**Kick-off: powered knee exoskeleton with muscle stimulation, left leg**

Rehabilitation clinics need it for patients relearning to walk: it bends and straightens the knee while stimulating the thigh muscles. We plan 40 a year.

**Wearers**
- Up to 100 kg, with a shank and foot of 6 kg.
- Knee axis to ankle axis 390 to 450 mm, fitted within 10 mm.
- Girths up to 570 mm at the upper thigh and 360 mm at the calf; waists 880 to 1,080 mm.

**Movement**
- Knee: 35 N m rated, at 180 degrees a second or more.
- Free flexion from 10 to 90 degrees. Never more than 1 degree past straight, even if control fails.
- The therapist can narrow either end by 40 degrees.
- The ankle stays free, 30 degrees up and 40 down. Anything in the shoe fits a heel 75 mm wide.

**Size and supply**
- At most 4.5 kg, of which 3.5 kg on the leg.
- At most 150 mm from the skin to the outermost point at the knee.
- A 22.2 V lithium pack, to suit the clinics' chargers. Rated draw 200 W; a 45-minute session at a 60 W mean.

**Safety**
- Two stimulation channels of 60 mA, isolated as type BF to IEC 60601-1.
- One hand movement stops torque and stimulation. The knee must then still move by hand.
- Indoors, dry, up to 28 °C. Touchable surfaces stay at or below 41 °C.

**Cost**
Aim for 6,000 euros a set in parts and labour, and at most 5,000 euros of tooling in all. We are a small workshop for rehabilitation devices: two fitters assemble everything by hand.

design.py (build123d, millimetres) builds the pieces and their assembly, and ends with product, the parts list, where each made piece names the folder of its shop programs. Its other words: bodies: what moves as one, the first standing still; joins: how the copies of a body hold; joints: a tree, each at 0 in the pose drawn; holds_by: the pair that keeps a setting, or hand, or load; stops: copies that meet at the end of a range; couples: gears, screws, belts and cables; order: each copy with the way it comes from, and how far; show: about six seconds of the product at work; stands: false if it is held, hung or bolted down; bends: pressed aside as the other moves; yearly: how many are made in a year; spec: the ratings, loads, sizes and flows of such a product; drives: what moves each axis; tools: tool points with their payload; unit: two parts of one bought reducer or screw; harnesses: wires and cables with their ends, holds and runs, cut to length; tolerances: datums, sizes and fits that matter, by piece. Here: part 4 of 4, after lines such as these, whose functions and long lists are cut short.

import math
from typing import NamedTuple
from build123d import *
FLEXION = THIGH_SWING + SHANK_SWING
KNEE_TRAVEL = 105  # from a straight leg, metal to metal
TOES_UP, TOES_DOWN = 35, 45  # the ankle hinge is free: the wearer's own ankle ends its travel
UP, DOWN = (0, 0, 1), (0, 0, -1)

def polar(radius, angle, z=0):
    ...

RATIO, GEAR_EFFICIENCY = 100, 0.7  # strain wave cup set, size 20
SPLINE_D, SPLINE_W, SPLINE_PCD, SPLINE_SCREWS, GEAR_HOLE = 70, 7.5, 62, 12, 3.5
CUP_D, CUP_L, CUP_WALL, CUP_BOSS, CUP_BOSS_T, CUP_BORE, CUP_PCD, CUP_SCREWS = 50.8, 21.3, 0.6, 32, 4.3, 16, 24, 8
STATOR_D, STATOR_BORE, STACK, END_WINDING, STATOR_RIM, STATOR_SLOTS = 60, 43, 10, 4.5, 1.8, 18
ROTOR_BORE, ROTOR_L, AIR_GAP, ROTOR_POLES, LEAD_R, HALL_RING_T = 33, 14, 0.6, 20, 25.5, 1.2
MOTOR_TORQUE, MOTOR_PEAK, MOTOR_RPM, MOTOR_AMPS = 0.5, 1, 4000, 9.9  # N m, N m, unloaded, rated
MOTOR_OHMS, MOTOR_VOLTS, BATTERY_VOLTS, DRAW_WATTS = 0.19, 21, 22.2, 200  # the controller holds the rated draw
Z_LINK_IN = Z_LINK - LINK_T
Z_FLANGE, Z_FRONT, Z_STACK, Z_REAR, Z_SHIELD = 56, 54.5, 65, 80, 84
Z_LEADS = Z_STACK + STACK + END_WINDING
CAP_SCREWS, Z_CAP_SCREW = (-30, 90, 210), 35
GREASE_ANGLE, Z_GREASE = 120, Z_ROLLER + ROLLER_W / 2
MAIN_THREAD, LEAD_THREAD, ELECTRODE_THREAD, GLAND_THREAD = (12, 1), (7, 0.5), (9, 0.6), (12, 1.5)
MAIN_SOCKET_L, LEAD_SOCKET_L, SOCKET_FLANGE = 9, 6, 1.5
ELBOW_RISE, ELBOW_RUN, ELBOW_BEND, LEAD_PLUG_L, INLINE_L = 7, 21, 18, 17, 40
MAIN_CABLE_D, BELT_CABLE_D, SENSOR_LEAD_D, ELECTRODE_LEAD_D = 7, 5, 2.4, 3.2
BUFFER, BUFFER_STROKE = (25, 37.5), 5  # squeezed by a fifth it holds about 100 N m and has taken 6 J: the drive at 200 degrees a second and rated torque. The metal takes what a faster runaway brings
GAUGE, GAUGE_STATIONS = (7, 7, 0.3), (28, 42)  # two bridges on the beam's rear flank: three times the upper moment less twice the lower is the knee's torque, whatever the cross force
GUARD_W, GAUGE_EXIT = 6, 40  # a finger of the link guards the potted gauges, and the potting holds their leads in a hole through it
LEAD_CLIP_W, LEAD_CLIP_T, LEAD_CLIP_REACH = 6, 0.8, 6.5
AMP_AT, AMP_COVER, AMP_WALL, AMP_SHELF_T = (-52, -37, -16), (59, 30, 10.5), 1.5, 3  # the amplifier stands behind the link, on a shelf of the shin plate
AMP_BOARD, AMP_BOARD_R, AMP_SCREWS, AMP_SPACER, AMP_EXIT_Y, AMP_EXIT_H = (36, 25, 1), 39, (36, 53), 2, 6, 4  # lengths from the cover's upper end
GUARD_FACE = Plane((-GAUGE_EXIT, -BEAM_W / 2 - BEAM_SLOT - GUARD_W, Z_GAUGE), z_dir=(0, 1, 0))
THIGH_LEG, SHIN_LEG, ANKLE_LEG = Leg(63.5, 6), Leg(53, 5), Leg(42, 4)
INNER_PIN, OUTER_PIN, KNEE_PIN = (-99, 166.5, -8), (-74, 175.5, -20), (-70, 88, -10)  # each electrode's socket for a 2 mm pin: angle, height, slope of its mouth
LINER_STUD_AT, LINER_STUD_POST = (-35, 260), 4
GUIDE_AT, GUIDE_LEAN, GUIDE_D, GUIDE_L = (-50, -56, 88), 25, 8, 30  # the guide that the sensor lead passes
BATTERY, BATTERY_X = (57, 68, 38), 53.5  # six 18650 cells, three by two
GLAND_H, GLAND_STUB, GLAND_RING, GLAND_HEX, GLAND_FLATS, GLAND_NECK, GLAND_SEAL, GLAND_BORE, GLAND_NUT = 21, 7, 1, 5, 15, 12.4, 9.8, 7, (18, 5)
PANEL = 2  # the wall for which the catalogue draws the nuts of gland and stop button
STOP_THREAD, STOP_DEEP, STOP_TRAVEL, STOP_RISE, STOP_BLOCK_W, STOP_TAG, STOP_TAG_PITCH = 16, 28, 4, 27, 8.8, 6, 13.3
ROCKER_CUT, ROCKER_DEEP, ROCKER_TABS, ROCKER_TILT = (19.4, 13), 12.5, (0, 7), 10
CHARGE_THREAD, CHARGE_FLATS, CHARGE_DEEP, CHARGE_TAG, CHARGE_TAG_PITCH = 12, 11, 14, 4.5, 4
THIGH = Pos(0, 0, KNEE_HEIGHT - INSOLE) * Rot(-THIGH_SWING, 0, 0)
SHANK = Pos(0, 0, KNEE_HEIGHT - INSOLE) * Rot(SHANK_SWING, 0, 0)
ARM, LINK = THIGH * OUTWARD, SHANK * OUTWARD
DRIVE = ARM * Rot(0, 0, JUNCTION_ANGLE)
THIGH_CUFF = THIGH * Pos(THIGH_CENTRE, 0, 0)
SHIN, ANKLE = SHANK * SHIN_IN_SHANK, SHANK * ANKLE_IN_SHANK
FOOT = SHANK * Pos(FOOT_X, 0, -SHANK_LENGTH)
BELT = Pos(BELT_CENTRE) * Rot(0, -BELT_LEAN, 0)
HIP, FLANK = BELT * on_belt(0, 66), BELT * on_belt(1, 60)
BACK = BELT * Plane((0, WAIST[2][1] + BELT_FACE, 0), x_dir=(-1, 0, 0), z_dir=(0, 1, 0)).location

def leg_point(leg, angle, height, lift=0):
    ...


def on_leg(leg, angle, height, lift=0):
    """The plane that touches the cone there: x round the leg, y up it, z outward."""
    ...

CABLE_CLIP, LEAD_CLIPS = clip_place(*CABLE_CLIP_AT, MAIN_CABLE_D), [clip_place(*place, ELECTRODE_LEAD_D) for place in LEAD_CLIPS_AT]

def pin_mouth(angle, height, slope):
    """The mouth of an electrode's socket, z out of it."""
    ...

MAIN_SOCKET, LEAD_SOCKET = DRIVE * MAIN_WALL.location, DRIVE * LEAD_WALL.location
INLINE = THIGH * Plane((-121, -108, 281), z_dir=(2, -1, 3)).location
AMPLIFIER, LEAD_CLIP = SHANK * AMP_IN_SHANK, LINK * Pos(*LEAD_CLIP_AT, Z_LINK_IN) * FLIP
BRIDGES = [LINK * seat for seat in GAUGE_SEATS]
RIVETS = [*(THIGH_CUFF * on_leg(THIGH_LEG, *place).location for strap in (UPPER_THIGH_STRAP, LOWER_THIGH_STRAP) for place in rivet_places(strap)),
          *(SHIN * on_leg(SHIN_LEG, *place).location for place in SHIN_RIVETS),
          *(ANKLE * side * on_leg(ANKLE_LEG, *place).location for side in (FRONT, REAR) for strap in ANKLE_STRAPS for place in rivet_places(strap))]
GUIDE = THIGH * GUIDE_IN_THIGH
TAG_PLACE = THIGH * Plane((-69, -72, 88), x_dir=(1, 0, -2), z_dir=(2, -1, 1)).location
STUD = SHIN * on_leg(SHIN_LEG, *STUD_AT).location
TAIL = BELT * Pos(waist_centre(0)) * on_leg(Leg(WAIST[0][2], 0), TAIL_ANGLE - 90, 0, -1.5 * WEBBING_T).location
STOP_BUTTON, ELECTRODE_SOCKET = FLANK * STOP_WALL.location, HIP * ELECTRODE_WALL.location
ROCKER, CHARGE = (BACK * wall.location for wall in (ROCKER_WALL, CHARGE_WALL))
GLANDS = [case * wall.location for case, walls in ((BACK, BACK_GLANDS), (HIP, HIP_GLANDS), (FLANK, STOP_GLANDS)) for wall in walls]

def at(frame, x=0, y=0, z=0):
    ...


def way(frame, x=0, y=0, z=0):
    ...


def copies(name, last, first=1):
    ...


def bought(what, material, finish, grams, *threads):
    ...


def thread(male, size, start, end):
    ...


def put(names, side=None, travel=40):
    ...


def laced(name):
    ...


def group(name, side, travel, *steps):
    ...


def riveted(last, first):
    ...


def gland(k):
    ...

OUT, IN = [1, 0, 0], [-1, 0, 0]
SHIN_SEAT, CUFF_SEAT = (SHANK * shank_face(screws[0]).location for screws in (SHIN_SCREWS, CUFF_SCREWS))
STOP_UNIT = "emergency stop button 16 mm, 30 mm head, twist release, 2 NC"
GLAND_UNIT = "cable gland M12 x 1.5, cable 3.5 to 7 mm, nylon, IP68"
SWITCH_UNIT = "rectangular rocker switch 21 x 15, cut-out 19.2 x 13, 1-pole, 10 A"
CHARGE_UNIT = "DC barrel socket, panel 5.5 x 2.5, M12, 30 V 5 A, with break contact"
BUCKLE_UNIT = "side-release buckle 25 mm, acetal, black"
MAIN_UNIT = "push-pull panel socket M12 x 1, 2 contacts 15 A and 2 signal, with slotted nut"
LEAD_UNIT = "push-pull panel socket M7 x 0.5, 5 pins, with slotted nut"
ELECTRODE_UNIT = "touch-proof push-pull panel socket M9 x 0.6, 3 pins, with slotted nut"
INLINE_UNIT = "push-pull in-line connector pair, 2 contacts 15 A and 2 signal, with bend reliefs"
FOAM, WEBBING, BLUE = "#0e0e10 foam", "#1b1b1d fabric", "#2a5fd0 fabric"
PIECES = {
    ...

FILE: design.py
    "Rod bush": bought("sintered bronze bush 3 x 6 x 4", "sintered bronze SINT-A50, oil-soaked", "bronze", 0.56),
    "Ankle bush": bought("flanged plain bush 8 x 10 x 4, flange 15, plastic", "filled pa6 with solid lubricant", "dark grey plastic", 0.31),
    "Main socket": bought(MAIN_UNIT, "brass, nickel-plated", "nickel", 6, thread(True, MAIN_THREAD, 0, -MAIN_SOCKET_L)),
    "Main socket nut": bought(MAIN_UNIT, "brass, nickel-plated", "nickel", 1.2, thread(False, MAIN_THREAD, 0, 2.5)),
    "Elbow plug": bought("push-pull elbow plug, 2 contacts 15 A and 2 signal, moulded bend relief", "brass and TPU", "#55565a plastic", 14),
    "Sensor socket": bought(LEAD_UNIT, "PSU", "#e6d45a plastic", 0.6, thread(True, LEAD_THREAD, 0, -LEAD_SOCKET_L)),
    "Sensor socket nut": bought(LEAD_UNIT, "brass, nickel-plated", "nickel", 0.4, thread(False, LEAD_THREAD, 0, 2)),
    "Sensor plug": bought("push-pull plug, 5 pins", "PSU", "#eee8b0 plastic", 1.5),
    "Electrode socket": bought(ELECTRODE_UNIT, "PSU", "black plastic", 0.8, thread(True, ELECTRODE_THREAD, 0, -LEAD_SOCKET_L)),
    "Electrode socket nut": bought(ELECTRODE_UNIT, "PSU", "black plastic", 0.2, thread(False, ELECTRODE_THREAD, 0, 2.5)),
    "Electrode plug": bought("touch-proof push-pull plug, 3 pins", "PSU", "black plastic", 2),
    "In-line plug": bought(INLINE_UNIT, "brass, chrome-plated", "chrome", 12),
    "In-line socket": bought(INLINE_UNIT, "brass, chrome-plated", "#404044 chrome", 10),
    "Bend relief": bought(INLINE_UNIT, "TPU", "black plastic", 1),
    "Inner electrode": bought("self-adhesive gel electrode 50 x 55, with socket for a 2 mm pin", "fabric", BLUE, 3),
    "Outer electrode": bought("self-adhesive gel electrode 50 x 50, with socket for a 2 mm pin", "fabric", BLUE, 2.7),
    "Knee electrode": bought("self-adhesive gel electrode 45 x 45, with socket for a 2 mm pin", "fabric", BLUE, 2.2),
    "Lead tag": bought("clip-on cable flag tag 32 x 11", "pa6", "white plastic", 0.5),
    "Liner stud": bought("cap rivet 7 mm, as set", "brass, nickel-plated", "nickel", 0.6),
    **{name: bought("double-cap rivet 4 x 6, caps 9 mm", "brass, blackened", "blackened steel", 0.35) for name in ("Strap rivet", "Rivet cap")},
    "Lead clip": bought("P-clip 2.4 mm, band 6 wide, nylon, M3", "pa66", "black plastic", 0.15),
    "Belt keeper": bought("elastic keeper loop for 25 mm webbing", "fabric", WEBBING, 0.4),
    "Buckle socket": bought(BUCKLE_UNIT, "pom", "black plastic", 3.2),
    "Buckle plug": bought(BUCKLE_UNIT, "pom", "black plastic", 2.8),
    "Battery": bought("lithium-ion battery pack 6S1P 22.2 V 3 Ah 15 A, charge to 4 A, with protection board, thermistor and leads", "lithium-ion cells", "blue plastic", 305),
    "Stop button body": bought(STOP_UNIT, "pa6", "black plastic", 5, thread(True, (STOP_THREAD, 1), -9.5, -0.5)),
    "Stop button head": bought(STOP_UNIT, "pa6", "red plastic", 6),
    "Stop button nut": bought(STOP_UNIT, "pa6", "grey plastic", 1.5, thread(False, (STOP_THREAD, 1), -5.9, -PANEL)),
    "Stop button contacts": bought(STOP_UNIT, "pa6", "grey plastic", 5),
    "Main switch housing": bought(SWITCH_UNIT, "pa66", "black plastic", 3),
    "Main switch rocker": bought(SWITCH_UNIT, "pa66", "black plastic", 1),
    "Charging socket": bought(CHARGE_UNIT, "pa6, glass-filled", "black plastic", 2.6, thread(True, (CHARGE_THREAD, 1), -CHARGE_DEEP, 0)),
    "Charging socket nut": bought(CHARGE_UNIT, "brass, nickel-plated", "nickel", 2, thread(False, (CHARGE_THREAD, 1), 0, 4)),
    "Gland body": bought(GLAND_UNIT, "pa6", "black plastic", 2, thread(True, GLAND_THREAD, GLAND_RING, -GLAND_STUB)),
    "Gland seal": bought(GLAND_UNIT, "rubber", "black rubber", 0.6),  # as sold; the dome squeezes it on to the cable
    "Gland dome": bought(GLAND_UNIT, "pa6", "black plastic", 1.3),
    "Gland nut": bought(GLAND_UNIT, "pa6", "black plastic", 1, thread(False, GLAND_THREAD, -PANEL, -GLAND_STUB)),
    **{name: bought("hardened dowel pin 4 m6 x 12, steel, ISO 8734", "hardened steel, 60 HRC", "ground steel", 1.18) for name in ("Hub dowel", "Lap dowel")},
    "Thigh insert": {"bought": "INSERT M5x6"},
    "Cuff insert": {"bought": "INSERT M5x6"},
    "Amplifier insert": {"bought": "INSERT M3x4"},
    "Stay insert": {"bought": "INSERT M4x5"},
    **{name: {"bought": size} for name, size in {
        "Cover screw": "ISO10642 M3x10", "Arm screw": "ISO4762 M4x14", "Flexspline screw": "ISO4762 M3x12", "Spline screw": "ISO4762 M3x14", "Motor screw": "ISO4762 M3x10",
        "Drive board screw": "ISO4762 M2.5x6", "Block screw": "ISO7380 M3x20", "Guide screw": "ISO4762 M4x10", "Link screw": "ISO10642 M5x20", "Amplifier screw": "ISO10642 M3x16",
        "Lug screw": "ISO10642 M4x12", "Stud screw": "ISO10642 M4x8", "Stimulator screw": "TAPPING 2.9x9.5", "Control board screw": "TAPPING 2.9x9.5"}.items()},
    **{name: {"bought": size, "finish": "blackened steel"} for name, size in {
        "Cap screw": "ISO7380 M3x8", "Grease screw": "ISO7380 M4x6", "Lap screw": "ISO7380 M5x14", "Thigh screw": "ISO7380 M5x14", "Cuff screw": "ISO7380 M5x12",
        "Length screw": "ISO7380 M5x16", "Shoe screw": "ISO7380 M5x10", "Clip screw": "ISO7380 M3x8", "Stay screw": "ISO7380 M4x8", "Ankle screw": "ISO7380 M4x8",
        "Hip lid screw": "TAPPING 2.9x13", "Back lid screw": "TAPPING 2.9x13", "Stop lid screw": "TAPPING 2.9x13"}.items()},
}

# The cases slide on the belt, which their loops grip. The electrodes are joined to nothing: they stick to the skin by their gel, and are changed on their pins
JOINS = [
    ["Motor stator-1", "Motor housing-1", "glue"], ["Motor rotor-1", "Rotor shaft-1", "glue"],
    ["Front bearing inner ring-1", "Rotor shaft-1", "press"], ["Rear bearing inner ring-1", "Rotor shaft-1", "press"], ["Rod bush-1", "Rotor shaft-1", "press"],
    ["Front bearing outer ring-1", "Motor housing-1", "press"], ["Rear bearing outer ring-1", "End shield-1", "glue"],
    ["Sensor rod-1", "Output hub-1", "glue"], ["Encoder magnet-1", "Magnet cup-1", "glue"],
    *[[dowel, "Output hub-1", "press"] for dowel in copies("Hub dowel", 2)],
    *[[dowel, "Output link-1", "press"] for dowel in copies("Lap dowel", 2)],
    *[[f"Stop buffer-{k}", f"Stop shoe-{k}", "glue"] for k in (1, 2)], ["Lead guide-1", "Guide arm-1", "glue"],
    *[[piece, "Output link-1", "glue"] for piece in ("Link pad-1", "Gauge potting-1", *copies("Strain gauge", 2))],
    *[[insert, "Thigh shell-1", "press"] for insert in copies("Thigh insert", 4)],  # all inserts are knurled, and melted in with a hot tip
    *[[insert, "Shin plate-1", "press"] for insert in copies("Cuff insert", 2) + copies("Amplifier insert", 2)],
    *[[insert, "Ankle cuff-1", "press"] for insert in copies("Cuff insert", 4, 3)],
    *[[insert, "Inner ankle shell-1", "press"] for insert in copies("Stay insert", 2)],
    *[[piece, "Stirrup-1", "glue"] for piece in copies("Ankle bush", 2) + copies("Pivot pad", 2)],
    ["Elbow plug-1", "Main socket-1", "press"], ["Sensor plug-1", "Sensor socket-1", "press"], ["Electrode plug-1", "Electrode socket-1", "press"],  # they latch, and let go when their sleeve is pulled
    ["Upper thigh liner-1", "Thigh shell-1", "glue"], ["Lower thigh liner-1", "Thigh shell-1", "glue"], ["Liner stud-1", "Upper thigh liner-1", "crimp"],
    *[[f"Strap rivet-{k}", f"Rivet cap-{k}", "crimp"] for k in range(1, len(RIVETS) + 1)],
    *[[tip, strap, "sew"] for tip, strap in zip(copies("Strap tip", 4), copies("Upper ankle strap", 2) + copies("Lower ankle strap", 2))],
    ["Shin liner-1", "Shin plate-1", "glue"], ["Outer ankle pad-1", "Ankle cuff-1", "glue"], ["Inner ankle pad-1", "Inner ankle shell-1", "glue"],
    ["Belt-1", "Buckle socket-1", "sew"],  # the belt is sewn to itself round the socket's bar
    ["Hip pad-1", "Belt-1", "glue"], ["Pad welt-1", "Hip pad-1", "glue"], ["Belt tail-1", "Belt-1", "sew"], ["Belt keeper-1", "Belt-1", "sew"],
    ["Status lens-1", "Hip lid-1", "glue"], ["Battery pad-1", "Back lid-1", "glue"], ["Main switch housing-1", "Back case-1", "snap"],
]

ORDER = [
    put("Gear housing-1"),
    *group("output", IN, 50, put("Output hub-1"), put(copies("Hub dowel", 2), IN), put(["Output bearing inner ring-1", "Output bearing outer ring-1"], IN)),
    put(["Outer ring shim-1", "Inner ring shim-1"], IN), put("Seal sleeve-1", IN),
    *group("cover", IN, 40, put("Bearing cover-1"), put("Output O-ring-1", OUT, 15)),
    put(copies("Cover screw", 6), IN),
    put("Grease screw-1", way(DRIVE, *polar(1, GREASE_ANGLE))),
    put("Friction shim-1", OUT, 50), put("Flexspline-1", OUT, 50), put("Clamp ring-1", OUT, 50), put(copies("Flexspline screw", CUP_SCREWS), OUT, 50),
    put("Circular spline-1", OUT), put(copies("Spline screw", SPLINE_SCREWS), OUT), put("Sensor rod-1", OUT, 50),
    *group("motor", OUT, 70, put("Motor housing-1"), put(["Motor stator-1", "Motor windings-1", "Motor Hall ring-1"], OUT),
           *group("rotor", OUT, 60, put("Rotor shaft-1"), put("Rod bush-1", OUT), put("Motor rotor-1", OUT), put(["Rear bearing outer ring-1", "Rear bearing inner ring-1"], OUT),
                  put(["Front bearing outer ring-1", "Front bearing inner ring-1"], IN)),
           put("End shield-1", OUT), put(copies("Standoff", 4), OUT), put("Shaft key-1", way(DRIVE, x=1), 50), put("Wave generator-1", IN),
           put("Circlip-1", IN, 15), put("Motor O-ring-1", IN, 25)),
    put(copies("Motor screw", 6), OUT, 60), put("Magnet cup-1", OUT), put("Encoder magnet-1", OUT), put("Drive board-1", OUT), put(copies("Drive board screw", 4), OUT),
    *group("junction", way(DRIVE, x=1), 40, put("Junction block-1"), put("Sensor socket-1", way(LEAD_SOCKET, z=1)),
           {"put": ["Sensor socket nut-1"], "path": [[4 * v for v in way(DRIVE, y=1)], [20 * v for v in way(DRIVE, x=-1)]]},
           put("Main socket-1", way(MAIN_SOCKET, z=1)), put("Main socket nut-1", way(MAIN_SOCKET, z=-1))),
    put(copies("Block screw", 2), way(DRIVE, x=1)),
    *group("upright", IN, 40, put("Thigh upright-1"), put("Stop lug-1", IN), put(copies("Lug screw", 2), OUT)), put(copies("Arm screw", 6), IN),
    put("Guide arm-1", IN), put(copies("Guide screw", 2), IN), put("Lead guide-1", way(GUIDE, z=1), 15),
    *group("link", IN, 40, put("Output link-1"), put(copies("Lap dowel", 2) + copies("Stop shoe", 2), OUT), *[put(screw, IN) for screw in copies("Shoe screw", 4)], put(copies("Stop buffer", 2), OUT),
           put(copies("Strain gauge", 2), IN), {"put": ["Gauge potting-1"], "in_place": "poured"}),
    put(copies("Link screw", 6), IN), put("Lead clip-1", IN), put("Clip screw-1", IN),
    put("Shank upright-1", OUT, 130), put(copies("Lap screw", 4), OUT, 130),
    *group("shin cuff", way(SHIN_SEAT, z=-1), 60, put("Shin plate-1"), put(copies("Cuff insert", 2), way(SHIN_SEAT, z=1)), put(copies("Amplifier insert", 2), OUT),
           laced("Shin tab-1"), *riveted(10, 9),
           laced("Shin strap-1"), put("Strap stud-1", way(STUD, z=1)), put("Stud screw-1", way(STUD, z=-1)), put("Shin liner-1", way(SHIN, z=1), 90)),
    put(copies("Cuff screw", 2), way(SHIN_SEAT, z=1)), put("Link pad-1", IN, 10), put(copies("Spacer", 2), OUT), put("Amplifier board-1", OUT),
    *group("thigh cuff", IN, 60, put("Thigh shell-1"), put(copies("Thigh insert", 4), OUT),
           laced("Upper thigh strap-1"), laced("Lower thigh strap-1"), put("Inner thigh shell-1", way(THIGH, z=-1), 200),
           laced("Upper thigh tab-1"), laced("Lower thigh tab-1"), *riveted(8, 1),
           put(["Upper thigh liner-1", "Lower thigh liner-1"], way(THIGH, z=1), 200), put("Liner stud-1", way(THIGH_CUFF, *polar(1, LINER_STUD_AT[0])), 15),
           put(["Inner electrode-1", "Outer electrode-1", "Knee electrode-1"], way(THIGH, z=1), 200)),
    put(copies("Thigh screw", 4), OUT), put("Sensor plug-1", way(LEAD_SOCKET, z=1)), put("Amplifier cover-1", OUT), put(copies("Amplifier screw", 2), OUT),
    put("Motor cap-1", OUT, 90), *[put(name, way(DRIVE, *polar(1, a)), 15) for name, a in zip(copies("Cap screw", 3), CAP_SCREWS)],
    *group("ankle cuff", way(CUFF_SEAT, z=-1), 40, put("Ankle cuff-1"), put(copies("Cuff insert", 4, 3), way(CUFF_SEAT, z=1)),
           *[laced(f"{level} ankle {piece}-1") for level in ("Upper", "Lower") for piece in ("strap", "tab")], *riveted(12, 11),
           *group("inner shell", IN, 60, put("Inner ankle shell-1"), put(copies("Stay insert", 2), IN),
                  *[laced(f"{level} ankle {piece}-2") for level in ("Upper", "Lower") for piece in ("strap", "tab")], *riveted(14, 13),
                  put("Inner stay-1", way(SHANK, z=-1), 160), put(copies("Stay screw", 2), IN)),
           *map(laced, copies("Strap tip", 4)), put(["Outer ankle pad-1", "Inner ankle pad-1"], way(ANKLE, z=1), 210)),
    put("Outer stay-1", way(CUFF_SEAT, z=1)), put(copies("Length screw", 2), way(CUFF_SEAT, z=1)),
    *group("stirrup", way(SHANK, z=-1), 60, put("Stirrup-1"), put("Ankle bush-1", OUT), put("Ankle bush-2", IN)),
    put("Ankle pivot-1", IN, 20), put("Ankle pivot-2", OUT, 20), put("Ankle screw-1", OUT), put("Ankle screw-2", IN), put("Pivot pad-1", IN, 20), put("Pivot pad-2", OUT, 20),
    *group("belt", [0, 0, 1], 100,
           put("Back case-1"), *gland(1), *gland(2),
           put("Control board-1", way(BACK, z=1), 50), put(copies("Control board screw", 4), way(BACK, z=1), 50), put("Battery-1", way(BACK, z=1), 50),
           *gland(3), put(["Main switch housing-1", "Main switch rocker-1"], way(ROCKER, z=1)),
           put("Charging socket-1", way(CHARGE, z=1)), put("Charging socket nut-1", way(CHARGE, z=-1), 18),
           laced("Belt-1"), *[{"put": [piece], "along": "Belt-1"} for piece in ("Stop case-1", "Hip case-1", "Belt keeper-1")], {"put": ["Buckle socket-1", "Buckle plug-1"], "along": "Belt-1"},
           put("Hip pad-1", way(BELT, x=-1)), put("Pad welt-1", way(BELT, x=-1)), put("Belt tail-1", way(TAIL, z=-1)),
           *gland(5), put(["Stop button body-1", "Stop button head-1"], way(STOP_BUTTON, z=1)), put("Stop button nut-1", way(STOP_BUTTON, z=-1), 12), put("Stop button contacts-1", way(FLANK, z=1)),
           *gland(4), put("Electrode socket-1", way(ELECTRODE_SOCKET, z=1)), put("Electrode socket nut-1", way(ELECTRODE_SOCKET, z=-1), 12),
           put("Stimulator board-1", way(HIP, z=1)), put(copies("Stimulator screw", 4), way(HIP, z=1))),
    put("Electrode plug-1", way(ELECTRODE_SOCKET, z=1)), put("Lead tag-1", [0, -1, 0]),
    put("Elbow plug-1", way(MAIN_SOCKET, z=1)), put(["In-line plug-1", "In-line socket-1", *copies("Bend relief", 2)], [0, -1, 0]),
    put("Stop lid-1", way(FLANK, z=1)), put(copies("Stop lid screw", 4), way(FLANK, z=1)),
    put("Hip lid-1", way(HIP, z=1)), put(copies("Hip lid screw", 4), way(HIP, z=1)), put("Status lens-1", way(HIP, z=1)),
    *group("back lid", way(BACK, z=1), 40, put("Back lid-1"), put("Battery pad-1", way(BACK, z=-1))), put(copies("Back lid screw", 4), way(BACK, z=1)),
]


# ---- Wiring
def plug(board, ref, **more):
    return {"board": f"{board} board-1", "ref": ref, **more}


def terminal(on, by, frame, point, out, row=None, **more):
    return {"on": on, "by": by, "at": at(frame, *point), "out": way(frame, *out), **({"row": way(frame, *row)} if row else {}), **more}


def hold(frame, point, along, **how):
    return {**how, "at": at(frame, *point), "along": way(frame, *along)}


def led(frame, *points):
    return [at(frame, *point) for point in points]


def one_to_one(start, end, nets, size, amps):
    return [[net, f"{start}.{pin}", f"{end}.{pin}", f"{size} {colour}", amps] for pin, (net, colour) in enumerate(nets, 1)]


def cores(nets):
    return [[net, str(pin), str(pin), colour, amps] for pin, (net, colour, amps) in enumerate(nets, 1)]


def electrode_pin(name, pin):
    return terminal(name, "bullet", THIGH_CUFF * pin_mouth(*pin), (0, 0, 0), UP)


def amplifier_entry(y):
    return hold(AMPLIFIER, (-AMP_WALL / 2, y, AMP_EXIT_H), (-1, 0, 0), by="Amplifier cover-1", after="Amplifier cover-1")


def stripped(k, along):
    """Where a cable's jacket ends, behind gland k."""
    return hold(GLANDS[k - 1], (0, 0, -GLAND_STUB - 2), along, by="strip")


def tails(nets, *stretches):
    """A cable's cores, where they run on from its jacket."""
    return [[net, f"{start}.{pin}", f"{end}.{pin}", f"0.14 mm2 PTFE {colour}", amps] for start, end in stretches for pin, (net, colour, amps) in enumerate(nets, 1)]


def gland_hold(k):
    return hold(GLANDS[k - 1], (0, 0, GLAND_HEX + 2), UP, by=f"Gland seal-{k}")


X, Y = (1, 0, 0), (0, 1, 0)
SUPPLY_AMPS, AUX_AMPS, CHARGE_AMPS, STIM_AMPS, SIGNAL_AMPS = MOTOR_AMPS, 0.3, 1.5, 0.06, 0.03
CAN_CORES = [("CANH", "yellow", SIGNAL_AMPS), ("CANL", "green", SIGNAL_AMPS)]
MAIN_CORES = [("+24V", "red 1 mm2", SUPPLY_AMPS), ("GND", "black 1 mm2", SUPPLY_AMPS), *CAN_CORES]
MAIN_PINS = ["power.2", "power.1", "signals.1", "signals.2"]  # where those cores end on the control board
BELT_CORES = [("VSTIM", "red", AUX_AMPS), ("GND", "black", AUX_AMPS), *CAN_CORES]
STOP_CORES = [("VAUX", "red", SIGNAL_AMPS), ("COIL", "yellow", SIGNAL_AMPS), ("VAUX", "brown", AUX_AMPS), ("STIM_FEED", "white", AUX_AMPS)]
STOP_TAGS = [(x * STOP_BLOCK_W / 2, y * STOP_TAG_PITCH / 2, -STOP_DEEP - STOP_TAG) for x in (-1, 1) for y in (-1, 1)]
ELECTRODE_WIRES = [("STIM_A", "white"), ("STIM_B", "white"), ("STIM_RET", "blue")]
SENSOR_CORES = [(net, colour, SIGNAL_AMPS) for net, colour in (("+3V3", "red"), ("GND", "black"), ("TORQUE", "white"), ("SCL", "yellow"), ("SDA", "green"))]
PUSH_PULL = {"amps": 15, "mm2": 1}
Z_TAPE = Z_STACK + STACK / 2

# Rails   VBAT  battery, 22.2 V 15 A; charged at 1.5 A through a 2 A fuse and a silicon diode, which ends a 25.2 V charger's work at 24.5 V and so leaves room for braking
#         +24V  VBAT through the slow 10 A fuse, a 50 A transistor and a 16 A relay; 9.9 A, and 15 A for seconds, by XT30 plugs and the main cable to the drive board
#               The transistor closes last, with 2.7 A of inrush, and opens first, so the contact switches no current. The controller tests both before each start
#               From 25.2 V, 4.2 V a cell, a chopper leads up to 135 W of braking into a resistor, which has a 2 A slow fuse and a thermal link of its own
#               The drive board bears 40 V, which the knee makes at 457 degrees a second
#         VAUX  VBAT through a 1 A fuse and the main switch; control board and relay coils. It follows the motor's rail while that is on: 25.2 V, and 28.3 V at the peak torque
#         VSTIM from VAUX through the stop button and a relay; by the belt cable to the stimulator's isolating converter
#               Its patient side floats (type BF, 5 kV), makes its own 80 V, and shares no cable or plug with another circuit
#         +12V  0.6 A for the gates, made on the drive board; +3V3 2 A, made on each of the three large boards
# Motor                     drive board J2, three half bridges for 25 A, by the phase leads; no brake, so the knee can be moved unpowered
#                           Its thermistor holds the housing under 41 C by lowering the torque; walking loses about 7 W, which warms it by 12 K
# Hall sensors, thermistor  drive board J4, by the Hall leads
# Knee encoder              on the drive board's underside, over the magnet
# Torque bridges            amplifier board J2, by the gauge leads; from there with the inertial sensor to drive board J5, by the sensor lead and the sensor link
# Electrodes                stimulator J2, by the stimulation link and the electrode leads; a relay parts them from it when VSTIM fails
# Stop button               control board J4, by the stop cable: one contact breaks the motor relay's coil, the other VSTIM, and with it the motor's transistor
# Charger                   its plug opens the socket's break contact, by which both coils on the control board return
HARNESSES = [
    {"name": "Phase leads", "after": "Drive board screw-4",
     "ends": {"motor": terminal("Motor Hall ring-1", "lead", DRIVE, (-LEAD_R, 0, Z_LEADS + HALL_RING_T), UP, Y, pitch=2), "drive": plug("Drive", "J2")},
     "runs": [["motor", 40, *led(DRIVE, (-26, 0, 85), (-31, 4, 91), (-31, 8, 97), (-25, 12, 99)), "drive"]],
     "wires": one_to_one("motor", "drive", [("U", "red"), ("V", "yellow"), ("W", "blue")], "AWG18 PTFE", MOTOR_AMPS)},
    {"name": "Hall leads", "after": "Drive board screw-4",
     "ends": {"motor": terminal("Motor Hall ring-1", "lead", DRIVE, (LEAD_R, 0, Z_LEADS + HALL_RING_T), UP, Y, pitch=1), "drive": plug("Drive", "J4")},
     "runs": [["motor", 38, *led(DRIVE, (26, 0, 85), (30, 2, 91), (30, 4, 96), (26, 8, 99)), "drive"]],
     "wires": one_to_one("motor", "drive", [("+3V3", "red"), ("GND", "black"), ("HALL_U", "brown"), ("HALL_V", "orange"), ("HALL_W", "violet"), ("NTC", "white")], "AWG28 PTFE", SIGNAL_AMPS)},
    {"name": "Joint loom", "after": "Block screw-2",
     "ends": {"socket": terminal("Main socket-1", "solder", MAIN_SOCKET, (-1.5, -1, -MAIN_SOCKET_L), DOWN, Y, pitch=1.6, after="Main socket nut-1"),
              "supply": plug("Drive", "J1"), "can": plug("Drive", "J3")},
     "holds": {"tape": hold(DRIVE, (36.4, -3, Z_TAPE), UP, by="tape", on="Motor housing-1"), "fork": hold(DRIVE, (35, -6, 87), (-1, -0.5, 3))},
     "runs": [["socket", 57, *led(DRIVE, (41, -2, 24), (39, -3, 32), (38.5, -3, 56)), "tape", 20, "fork"],
              ["fork", 25, *led(DRIVE, (31, -10, 97)), "supply"], {"via": ["fork", 27, *led(DRIVE, (31, -4, 97), (26, -2, 99)), "can"], "cover": "twisted"}],
     "wires": [["+24V", "socket.1", "supply.2", "AWG18 PTFE red", SUPPLY_AMPS], ["GND", "socket.2", "supply.1", "AWG18 PTFE black", SUPPLY_AMPS],
               ["CANH", "socket.3", "can.1", "AWG28 PTFE yellow", SIGNAL_AMPS], ["CANL", "socket.4", "can.2", "AWG28 PTFE green", SIGNAL_AMPS]]},
    {"name": "Sensor link", "after": "Block screw-2",
     "ends": {"socket": terminal("Sensor socket-1", "solder", LEAD_SOCKET, (0, 0, -LEAD_SOCKET_L), DOWN, X, pitch=1, after="Sensor socket nut-1"), "drive": plug("Drive", "J5")},
     "holds": {"tape": hold(DRIVE, (36.2, 4, Z_TAPE), DOWN, by="tape", on="Motor housing-1")},
     "runs": [["drive", 50, *led(DRIVE, (24, 19, 99), (31, 13, 96), (35, 8, 88)), "tape", 77, *led(DRIVE, (38.5, 4, 56), (39, 4, 32), (41, 5, 20), (46, 2, 11)), "socket"]],
     "wires": one_to_one("socket", "drive", [core[:2] for core in SENSOR_CORES], "AWG30 PTFE", SIGNAL_AMPS)},
    {"name": "Gauge leads", "after": "Strain gauge-2",
     "ends": {**{name: terminal(gauge, "solder", place, (0, GAUGE[1] / 2 - 0.5, GAUGE[2]), UP, X, pitch=1) for name, gauge, place in zip(("upper", "lower"), copies("Strain gauge", 2), BRIDGES)},
              "amplifier": plug("Amplifier", "J2", after="Amplifier board-1", fitted_in_place=True)},
     "holds": {"fork": hold(LINK * GUARD_FACE.location, (0, 0, GUARD_W + 1), DOWN),
               "guard": hold(LINK * GUARD_FACE.location, (0, 0, 1.5), DOWN, by="Gauge potting-1", after="Gauge potting-1"), "entry": amplifier_entry(AMP_EXIT_Y)},
     "runs": [["upper", 13, "fork"], ["lower", 8.2, "fork"], {"via": ["fork", 5.5, "guard", 18.3, "entry"], "cover": "shrink"}, ["entry", 21, "amplifier"]],
     "wires": [[net, start, end, f"AWG32 PTFE {colour}", SIGNAL_AMPS] for net, start, end, colour in (
         ("+3V3", "lower.1", "amplifier.1", "red"), ("UPPER_P", "upper.2", "amplifier.2", "green"), ("UPPER_N", "upper.3", "amplifier.3", "white"),
         ("LOWER_P", "lower.2", "amplifier.4", "blue"), ("LOWER_N", "lower.3", "amplifier.5", "yellow"), ("GND", "lower.4", "amplifier.6", "black"),
         ("+3V3", "lower.1", "upper.1", "red"), ("GND", "lower.4", "upper.4", "black"))]},
    {"name": "Sensor lead", "after": "Sensor plug-1",
     "ends": {"plug": terminal("Sensor socket-1", "push-pull 5", LEAD_SOCKET, (0, 0, SOCKET_FLANGE + LEAD_PLUG_L), UP, drawn="Sensor plug-1"),
              "amplifier": plug("Amplifier", "J1", fitted_in_place=True)},
     "holds": {"guide": hold(GUIDE, (0, 0, 2), UP, by="Lead guide-1"), "guide tip": hold(GUIDE, (0, 0, GUIDE_L - 2), UP, by="Lead guide-1"),  # bedded in silicone over the guide's length
               "clip": hold(LEAD_CLIP, (0, LEAD_CLIP_REACH, SENSOR_LEAD_D / 2 + LEAD_CLIP_T), (-1, 0, 0), by="Lead clip-1"),
               "tape": hold(LINK, (-32, -23, Z_LINK_IN - SENSOR_LEAD_D / 2), (0, -1, 0), by="tape", on="Output link-1"), "entry": amplifier_entry(-AMP_EXIT_Y)},
     "runs": [["plug", 165, *led(THIGH, (10, -4, 76), (5, -24, 98), (-18, -48, 112), (-41, -62, 116), (-54, -65, 110)), "guide", GUIDE_L - 4, "guide tip",
               152, *led(THIGH, (-28, -28, 20)), "clip", 46, *led(LINK, (-31, 5, -21.5)), "tape", 40, *led(LINK, (-35, -41, -18)), "entry", 20, "amplifier"]],
     "cables": [{"kind": "5x0.05 black robot cable", "d": SENSOR_LEAD_D, "from": "plug", "to": "amplifier", "cores": cores(SENSOR_CORES)}]},
    {"name": "Stimulation link", "after": "Stimulator screw-4",
     "ends": {"stimulator": plug("Stimulator", "J2"),
              "socket": terminal("Electrode socket-1", "solder", ELECTRODE_SOCKET, (0, 0, -LEAD_SOCKET_L), DOWN, X, pitch=2, after="Electrode socket nut-1")},
     "runs": [["socket", 21, *led(HIP, (20, 17, 15)), "stimulator"]],
     "wires": one_to_one("stimulator", "socket", ELECTRODE_WIRES, "AWG28 PTFE", STIM_AMPS)},
    {"name": "Electrode leads", "after": "Lead tag-1",  # down behind the hip and the thigh upright
     "ends": {"plug": terminal("Electrode socket-1", "push-pull 3", ELECTRODE_SOCKET, (0, 0, SOCKET_FLANGE + LEAD_PLUG_L), UP, drawn="Electrode plug-1"),
              "inner": electrode_pin("Inner electrode-1", INNER_PIN), "outer": electrode_pin("Outer electrode-1", OUTER_PIN), "knee": electrode_pin("Knee electrode-1", KNEE_PIN)},
     "holds": {**{name: hold(THIGH_CUFF * clip.location, (0, 0, 0), (0, -1, 0), by="Thigh shell-1") for name, clip in zip(("upper clip", "lower clip"), LEAD_CLIPS)},
               "fork": hold(THIGH, (-42, -64, 128), (-2, -1, 1)), "tag": hold(TAG_PLACE, (0, 0, 0), DOWN, by="Lead tag-1"),
               "window": hold(THIGH_CUFF * on_leg(THIGH_LEG, -60, 150, 7).location, (0, 0, 0), (-2, 2, -1))},
     "runs": [{"via": ["plug", 425, *led(BELT, (150, 20, 0), (146, 24, -60), (125, 50, -150)), "upper clip", 105, "lower clip",
                       190, *led(THIGH, (-18, 36, 100), (4, 12, 92), (3, -22, 104), (-22, -52, 120)), "fork"], "cover": "white sleeve"},
              ["fork", 32, "window", 24, "outer"], ["window", 41, *led(THIGH_CUFF, leg_point(THIGH_LEG, -72, 160, 0)), "inner"],
              ["fork", 65, *led(THIGH, (-55, -73, 126), (-57, -76, 102)), "tag", 39, "knee"]],
     "wires": [[net, f"plug.{pin}", f"{end}.1", f"AWG24 silicone {colour}", STIM_AMPS] for pin, (end, (net, colour)) in enumerate(zip(("inner", "outer", "knee"), ELECTRODE_WIRES), 1)]},
    {"name": "Battery leads", "after": "Charging socket nut-1",
     "ends": {"battery": terminal("Battery-1", "lead", BACK, (BATTERY_X - BATTERY[0] / 2, 20, 22), (-1, 0, 0), Y, pitch=3), "control": plug("Control", "J1")},
     "runs": [["battery", 33, *led(BACK, (16, 19, 20), (9, 12, 17)), "control"]],
     "wires": one_to_one("battery", "control", [("GND", "black"), ("VBAT", "red")], "AWG16 silicone", SUPPLY_AMPS + AUX_AMPS)},
    {"name": "Switch leads", "after": "Charging socket nut-1",
     "ends": {"switch": terminal("Main switch housing-1", "spade 4.8", ROCKER, (sum(ROCKER_TABS) / 2, 0, -ROCKER_DEEP - 1), DOWN, X, pitch=ROCKER_TABS[1]), "control": plug("Control", "J2")},
     "runs": [["switch", 57, *led(BACK, (8, 0, 30), (-1, 2, 34), (-5, 13, 34)), "control"]],
     "wires": one_to_one("switch", "control", [("AUX_FUSED", "red"), ("VAUX", "orange")], "AWG22 silicone", AUX_AMPS)},
    {"name": "Stop cable", "after": "Stop button contacts-1",
     "ends": {"control": plug("Control", "J4", fitted_in_place=True), "back": stripped(3, UP), "flank": stripped(5, DOWN),
              "button": terminal("Stop button contacts-1", "solder", STOP_BUTTON, (0, 0, -STOP_DEEP - STOP_TAG), DOWN, pins={str(k): at(STOP_BUTTON, *tag) for k, tag in enumerate(STOP_TAGS, 1)})},
     "holds": {"back gland": gland_hold(3), "flank gland": gland_hold(5)},
     "runs": [["control", 21, "back", 16, "back gland", 212, *led(BELT, (50, 122, -95), (89, 100, -112), (128, 79, -90)), "flank gland", 16, "flank", 21, "button"]],
     "wires": tails(STOP_CORES, ("control", "back"), ("flank", "button")),
     "cables": [{"kind": "4x0.14 black cable", "d": BELT_CABLE_D, "from": "back", "to": "flank", "cores": cores(STOP_CORES)}]},

    {"name": "Charging leads", "after": "Charging socket nut-1",
     "ends": {"socket": terminal("Charging socket-1", "solder", CHARGE, (0, 0, -CHARGE_DEEP - CHARGE_TAG), DOWN, X, pitch=CHARGE_TAG_PITCH), "control": plug("Control", "J5")},
     "runs": [["socket", 35, *led(BACK, (-63, -12, 31), (-55, -9, 34)), "control"]],
     "wires": one_to_one("socket", "control", [("GND", "black"), ("VCHARGE", "red"), ("UNPLUGGED", "blue")], "AWG24 silicone", CHARGE_AMPS)},
    {"name": "Belt cable", "after": "Stimulator screw-4",
     "ends": {"control": plug("Control", "J6", fitted_in_place=True), "stimulator": plug("Stimulator", "J1", fitted_in_place=True), "back": stripped(2, UP), "hip": stripped(4, DOWN)},
     "holds": {"back gland": gland_hold(2), "hip gland": gland_hold(4)},
     "runs": [["control", 25, "back", 16, "back gland", 212, *led(BELT, (143, 117, -30), (156, 85, -46), (154, 50, -44), (156, 18, -25)), "hip gland", 16, "hip", 22, "stimulator"]],
     "wires": tails(BELT_CORES, ("control", "back"), ("hip", "stimulator")),
     "cables": [{"kind": "4x0.14 black cable, twisted pairs", "d": BELT_CABLE_D, "from": "back", "to": "hip", "cores": cores(BELT_CORES)}]},
    {"name": "Upper main cable", "after": "In-line socket-1",
     "ends": {"power": plug("Control", "J3", fitted_in_place=True), "signals": plug("Control", "J7", fitted_in_place=True), "back": stripped(1, UP),
              "coupling": terminal("In-line plug-1", "push-pull 4", INLINE, (0, 0, INLINE_L / 2), UP, drawn="In-line socket-1", **PUSH_PULL)},
     "holds": {"gland": gland_hold(1), "boot": hold(INLINE, (0, 0, INLINE_L - 4), DOWN, by="Bend relief-2")},
     "runs": [["signals", 34, "back"],
              ["power", 25, "back", 16, "gland", 678, [-137, 220, 1153], [-96, 205, 1193], [-45, 175, 1183], [-17, 140, 1126], [-19, 120, 1055], [-29, 80, 963], [-44, 30, 921], [-74, -30, 869], "boot", 16, "coupling"]],
     "wires": [[net, MAIN_PINS[pin - 1], f"back.{pin}", colour if "mm2" in colour else f"{colour} 0.14 mm2", amps] for pin, (net, colour, amps) in enumerate(MAIN_CORES, 1)],
     "cables": [{"kind": "4x0.14 black cable, twisted pairs", "d": MAIN_CABLE_D, "from": "back", "to": "coupling", "cores": cores(MAIN_CORES)}]},
    {"name": "Lower main cable", "after": "In-line plug-1",
     "ends": {"joint": terminal("Main socket-1", "push-pull 4", MAIN_SOCKET, (ELBOW_BEND, ELBOW_RUN + ELBOW_BEND, SOCKET_FLANGE + ELBOW_RISE), X, drawn="Elbow plug-1", **PUSH_PULL),
              "coupling": terminal("In-line socket-1", "push-pull 4", INLINE, (0, 0, -INLINE_L / 2), DOWN, drawn="In-line plug-1", **PUSH_PULL)},
     "holds": {"clip": hold(THIGH_CUFF * CABLE_CLIP.location, (0, 0, 0), Y, by="Inner thigh shell-1"), "boot": hold(INLINE, (0, 0, 4 - INLINE_L), UP, by="Bend relief-1")},
     "runs": [["joint", 291, *led(THIGH, (-39, -78, 15), (-74, -84, 20), (-116, -86, 30), (-147, -84, 48), (-170, -76, 81), (-180, -62, 124)), "clip",
               117, *led(THIGH, (-176, -62, 198), (-157, -80, 226)), "boot", 16, "coupling"]],
     "cables": [{"kind": "4x0.14 black cable, twisted pairs", "d": MAIN_CABLE_D, "from": "joint", "to": "coupling", "cores": cores(MAIN_CORES)}]},
]

KNEE_TORQUE, KNEE_PEAK = (int(torque * RATIO * GEAR_EFFICIENCY) for torque in (MOTOR_TORQUE, MOTOR_PEAK))
KNEE_SPEED = int(min(MOTOR_RPM * (BATTERY_VOLTS - MOTOR_AMPS * MOTOR_OHMS) / MOTOR_VOLTS * 6,
                     math.degrees((DRAW_WATTS - AUX_AMPS * BATTERY_VOLTS - MOTOR_AMPS ** 2 * MOTOR_OHMS) / MOTOR_TORQUE)) / RATIO)  # degrees a second under the rated torque, as battery and draw allow
STRIDE = [(5, 0, 0.45), (18, 6, 0.2), (6, -10, 0.4), (38, 15, 0.25), (62, 2, 0.2)]  # knee flexion, ankle, seconds: heel strike, loading, stance, toe-off, swing
EXERCISE = [(KNEE_TRAVEL - BUFFER_STROKE, 30, 0.7), (BUFFER_STROKE, -20, 1.2), (FLEXION, 0, 0.5)]

product = {
    "name": "Powered knee exoskeleton with muscle stimulation",
    "yearly": 40,
    "pieces": PIECES,
    "bodies": {
        "thigh": ["Thigh upright-1"],  # the belt goes with it, though the wearer's hip lies between them and only cables join them
        "shank": ["Output link-1", "Output hub-1", "Output bearing inner ring-1", "Seal sleeve-1", "Friction shim-1", "Flexspline-1", "Clamp ring-1", "Sensor rod-1", "Magnet cup-1", "Encoder magnet-1",
                  "Inner ring shim-1", "Link pad-1", "Lead clip-1", "Clip screw-1", *copies("Strain gauge", 2), "Gauge potting-1", "Amplifier board-1", "Amplifier cover-1",
                  "Shank upright-1", "Shin plate-1", "Shin liner-1", "Shin strap-1", "Shin tab-1", "Strap stud-1", "Stud screw-1",
                  "Ankle cuff-1", "Inner ankle shell-1", "Outer ankle pad-1", "Inner ankle pad-1", "Outer stay-1", "Inner stay-1",
                  *(copy for level in ("Upper", "Lower") for piece in ("strap", "tab") for copy in copies(f"{level} ankle {piece}", 2)), *copies("Strap rivet", 14, 9), *copies("Rivet cap", 14, 9),
                  *copies("Flexspline screw", CUP_SCREWS), *copies("Hub dowel", 2), *copies("Lap dowel", 2), *copies("Link screw", 6), *copies("Lap screw", 4),
                  *copies("Stop shoe", 2), *copies("Stop buffer", 2), *copies("Shoe screw", 4), *copies("Strap tip", 4),
                  *copies("Spacer", 2), *copies("Amplifier insert", 2), *copies("Amplifier screw", 2), *copies("Cuff insert", 4), *copies("Cuff screw", 2), *copies("Length screw", 2),
                  *copies("Stay insert", 2), *copies("Stay screw", 2), *copies("Ankle screw", 2), *copies("Ankle pivot", 2)],
        "rotor": ["Rotor shaft-1", "Rod bush-1", "Motor rotor-1", "Wave generator-1", "Shaft key-1", "Circlip-1", "Front bearing inner ring-1", "Rear bearing inner ring-1"],
        "foot": ["Stirrup-1", *copies("Ankle bush", 2), *copies("Pivot pad", 2)],
        "stop button": ["Stop button head-1"],
        "rocker": ["Main switch rocker-1"],
    },
    "joins": JOINS,
    "joints": [
        {"name": "knee", "type": "hinge", "on": "thigh", "moves": "shank", "at": at(DRIVE, z=Z_GREASE), "axis": OUT, "range": [-FLEXION, KNEE_TRAVEL - FLEXION]},
        {"name": "knee rotor", "type": "hinge", "on": "thigh", "moves": "rotor", "at": at(DRIVE, z=Z_STACK), "axis": OUT},
        {"name": "ankle", "type": "hinge", "on": "shank", "moves": "foot", "at": at(FOOT), "axis": OUT, "range": [-TOES_UP, TOES_DOWN], "holds_by": "load"},
        {"name": "emergency stop", "type": "slide", "on": "thigh", "moves": "stop button", "at": at(STOP_BUTTON), "axis": way(STOP_BUTTON, z=-1), "range": [0, STOP_TRAVEL],
         "holds_by": ["Stop button head-1", "Stop button body-1"]},
        {"name": "main switch", "type": "hinge", "on": "thigh", "moves": "rocker", "at": at(ROCKER, z=1), "axis": way(ROCKER, y=1), "range": [0, 2 * ROCKER_TILT],
         "holds_by": ["Main switch rocker-1", "Main switch housing-1"]},
    ],
    "stops": [{"joint": "knee", "at": end - FLEXION, "between": [shoe, "Stop lug-1"]} for end, shoe in zip((0, KNEE_TRAVEL), copies("Stop shoe", 2))],
    "bends": [[buffer, "Stop lug-1"] for buffer in copies("Stop buffer", 2)],
    "couples": [{"follows": "knee rotor", "drive": "knee", "ratio": -RATIO, "between": ["Wave generator-1", "Flexspline-1"], "unit": True}],
    "drives": [{"joint": "knee", "by": ["Motor stator-1", "Motor rotor-1"], "rated": KNEE_TORQUE, "peak": KNEE_PEAK, "speed": KNEE_SPEED, "brake": False}],
    "tools": [{"on": "Ankle cuff-1", "at": at(ANKLE), "payload_kg": 6}],  # the shank and foot of a wearer of 100 kg
    "tolerances": {"together": [["Output link", "Shank upright"]]},  # the lap's dowel holes
    "order": ORDER,
    "harnesses": HARNESSES,
    "show": [{"move": {"knee": knee - FLEXION, "ankle": ankle}, "seconds": seconds} for knee, ankle, seconds in 3 * STRIDE + EXERCISE],
    "stands": False,
    "spec": {"grams": 3500, "volts": BATTERY_VOLTS, "watts": DRAW_WATTS,
             "loads": [{"joint": "knee", "newton_metres": KNEE_TORQUE}]},
}
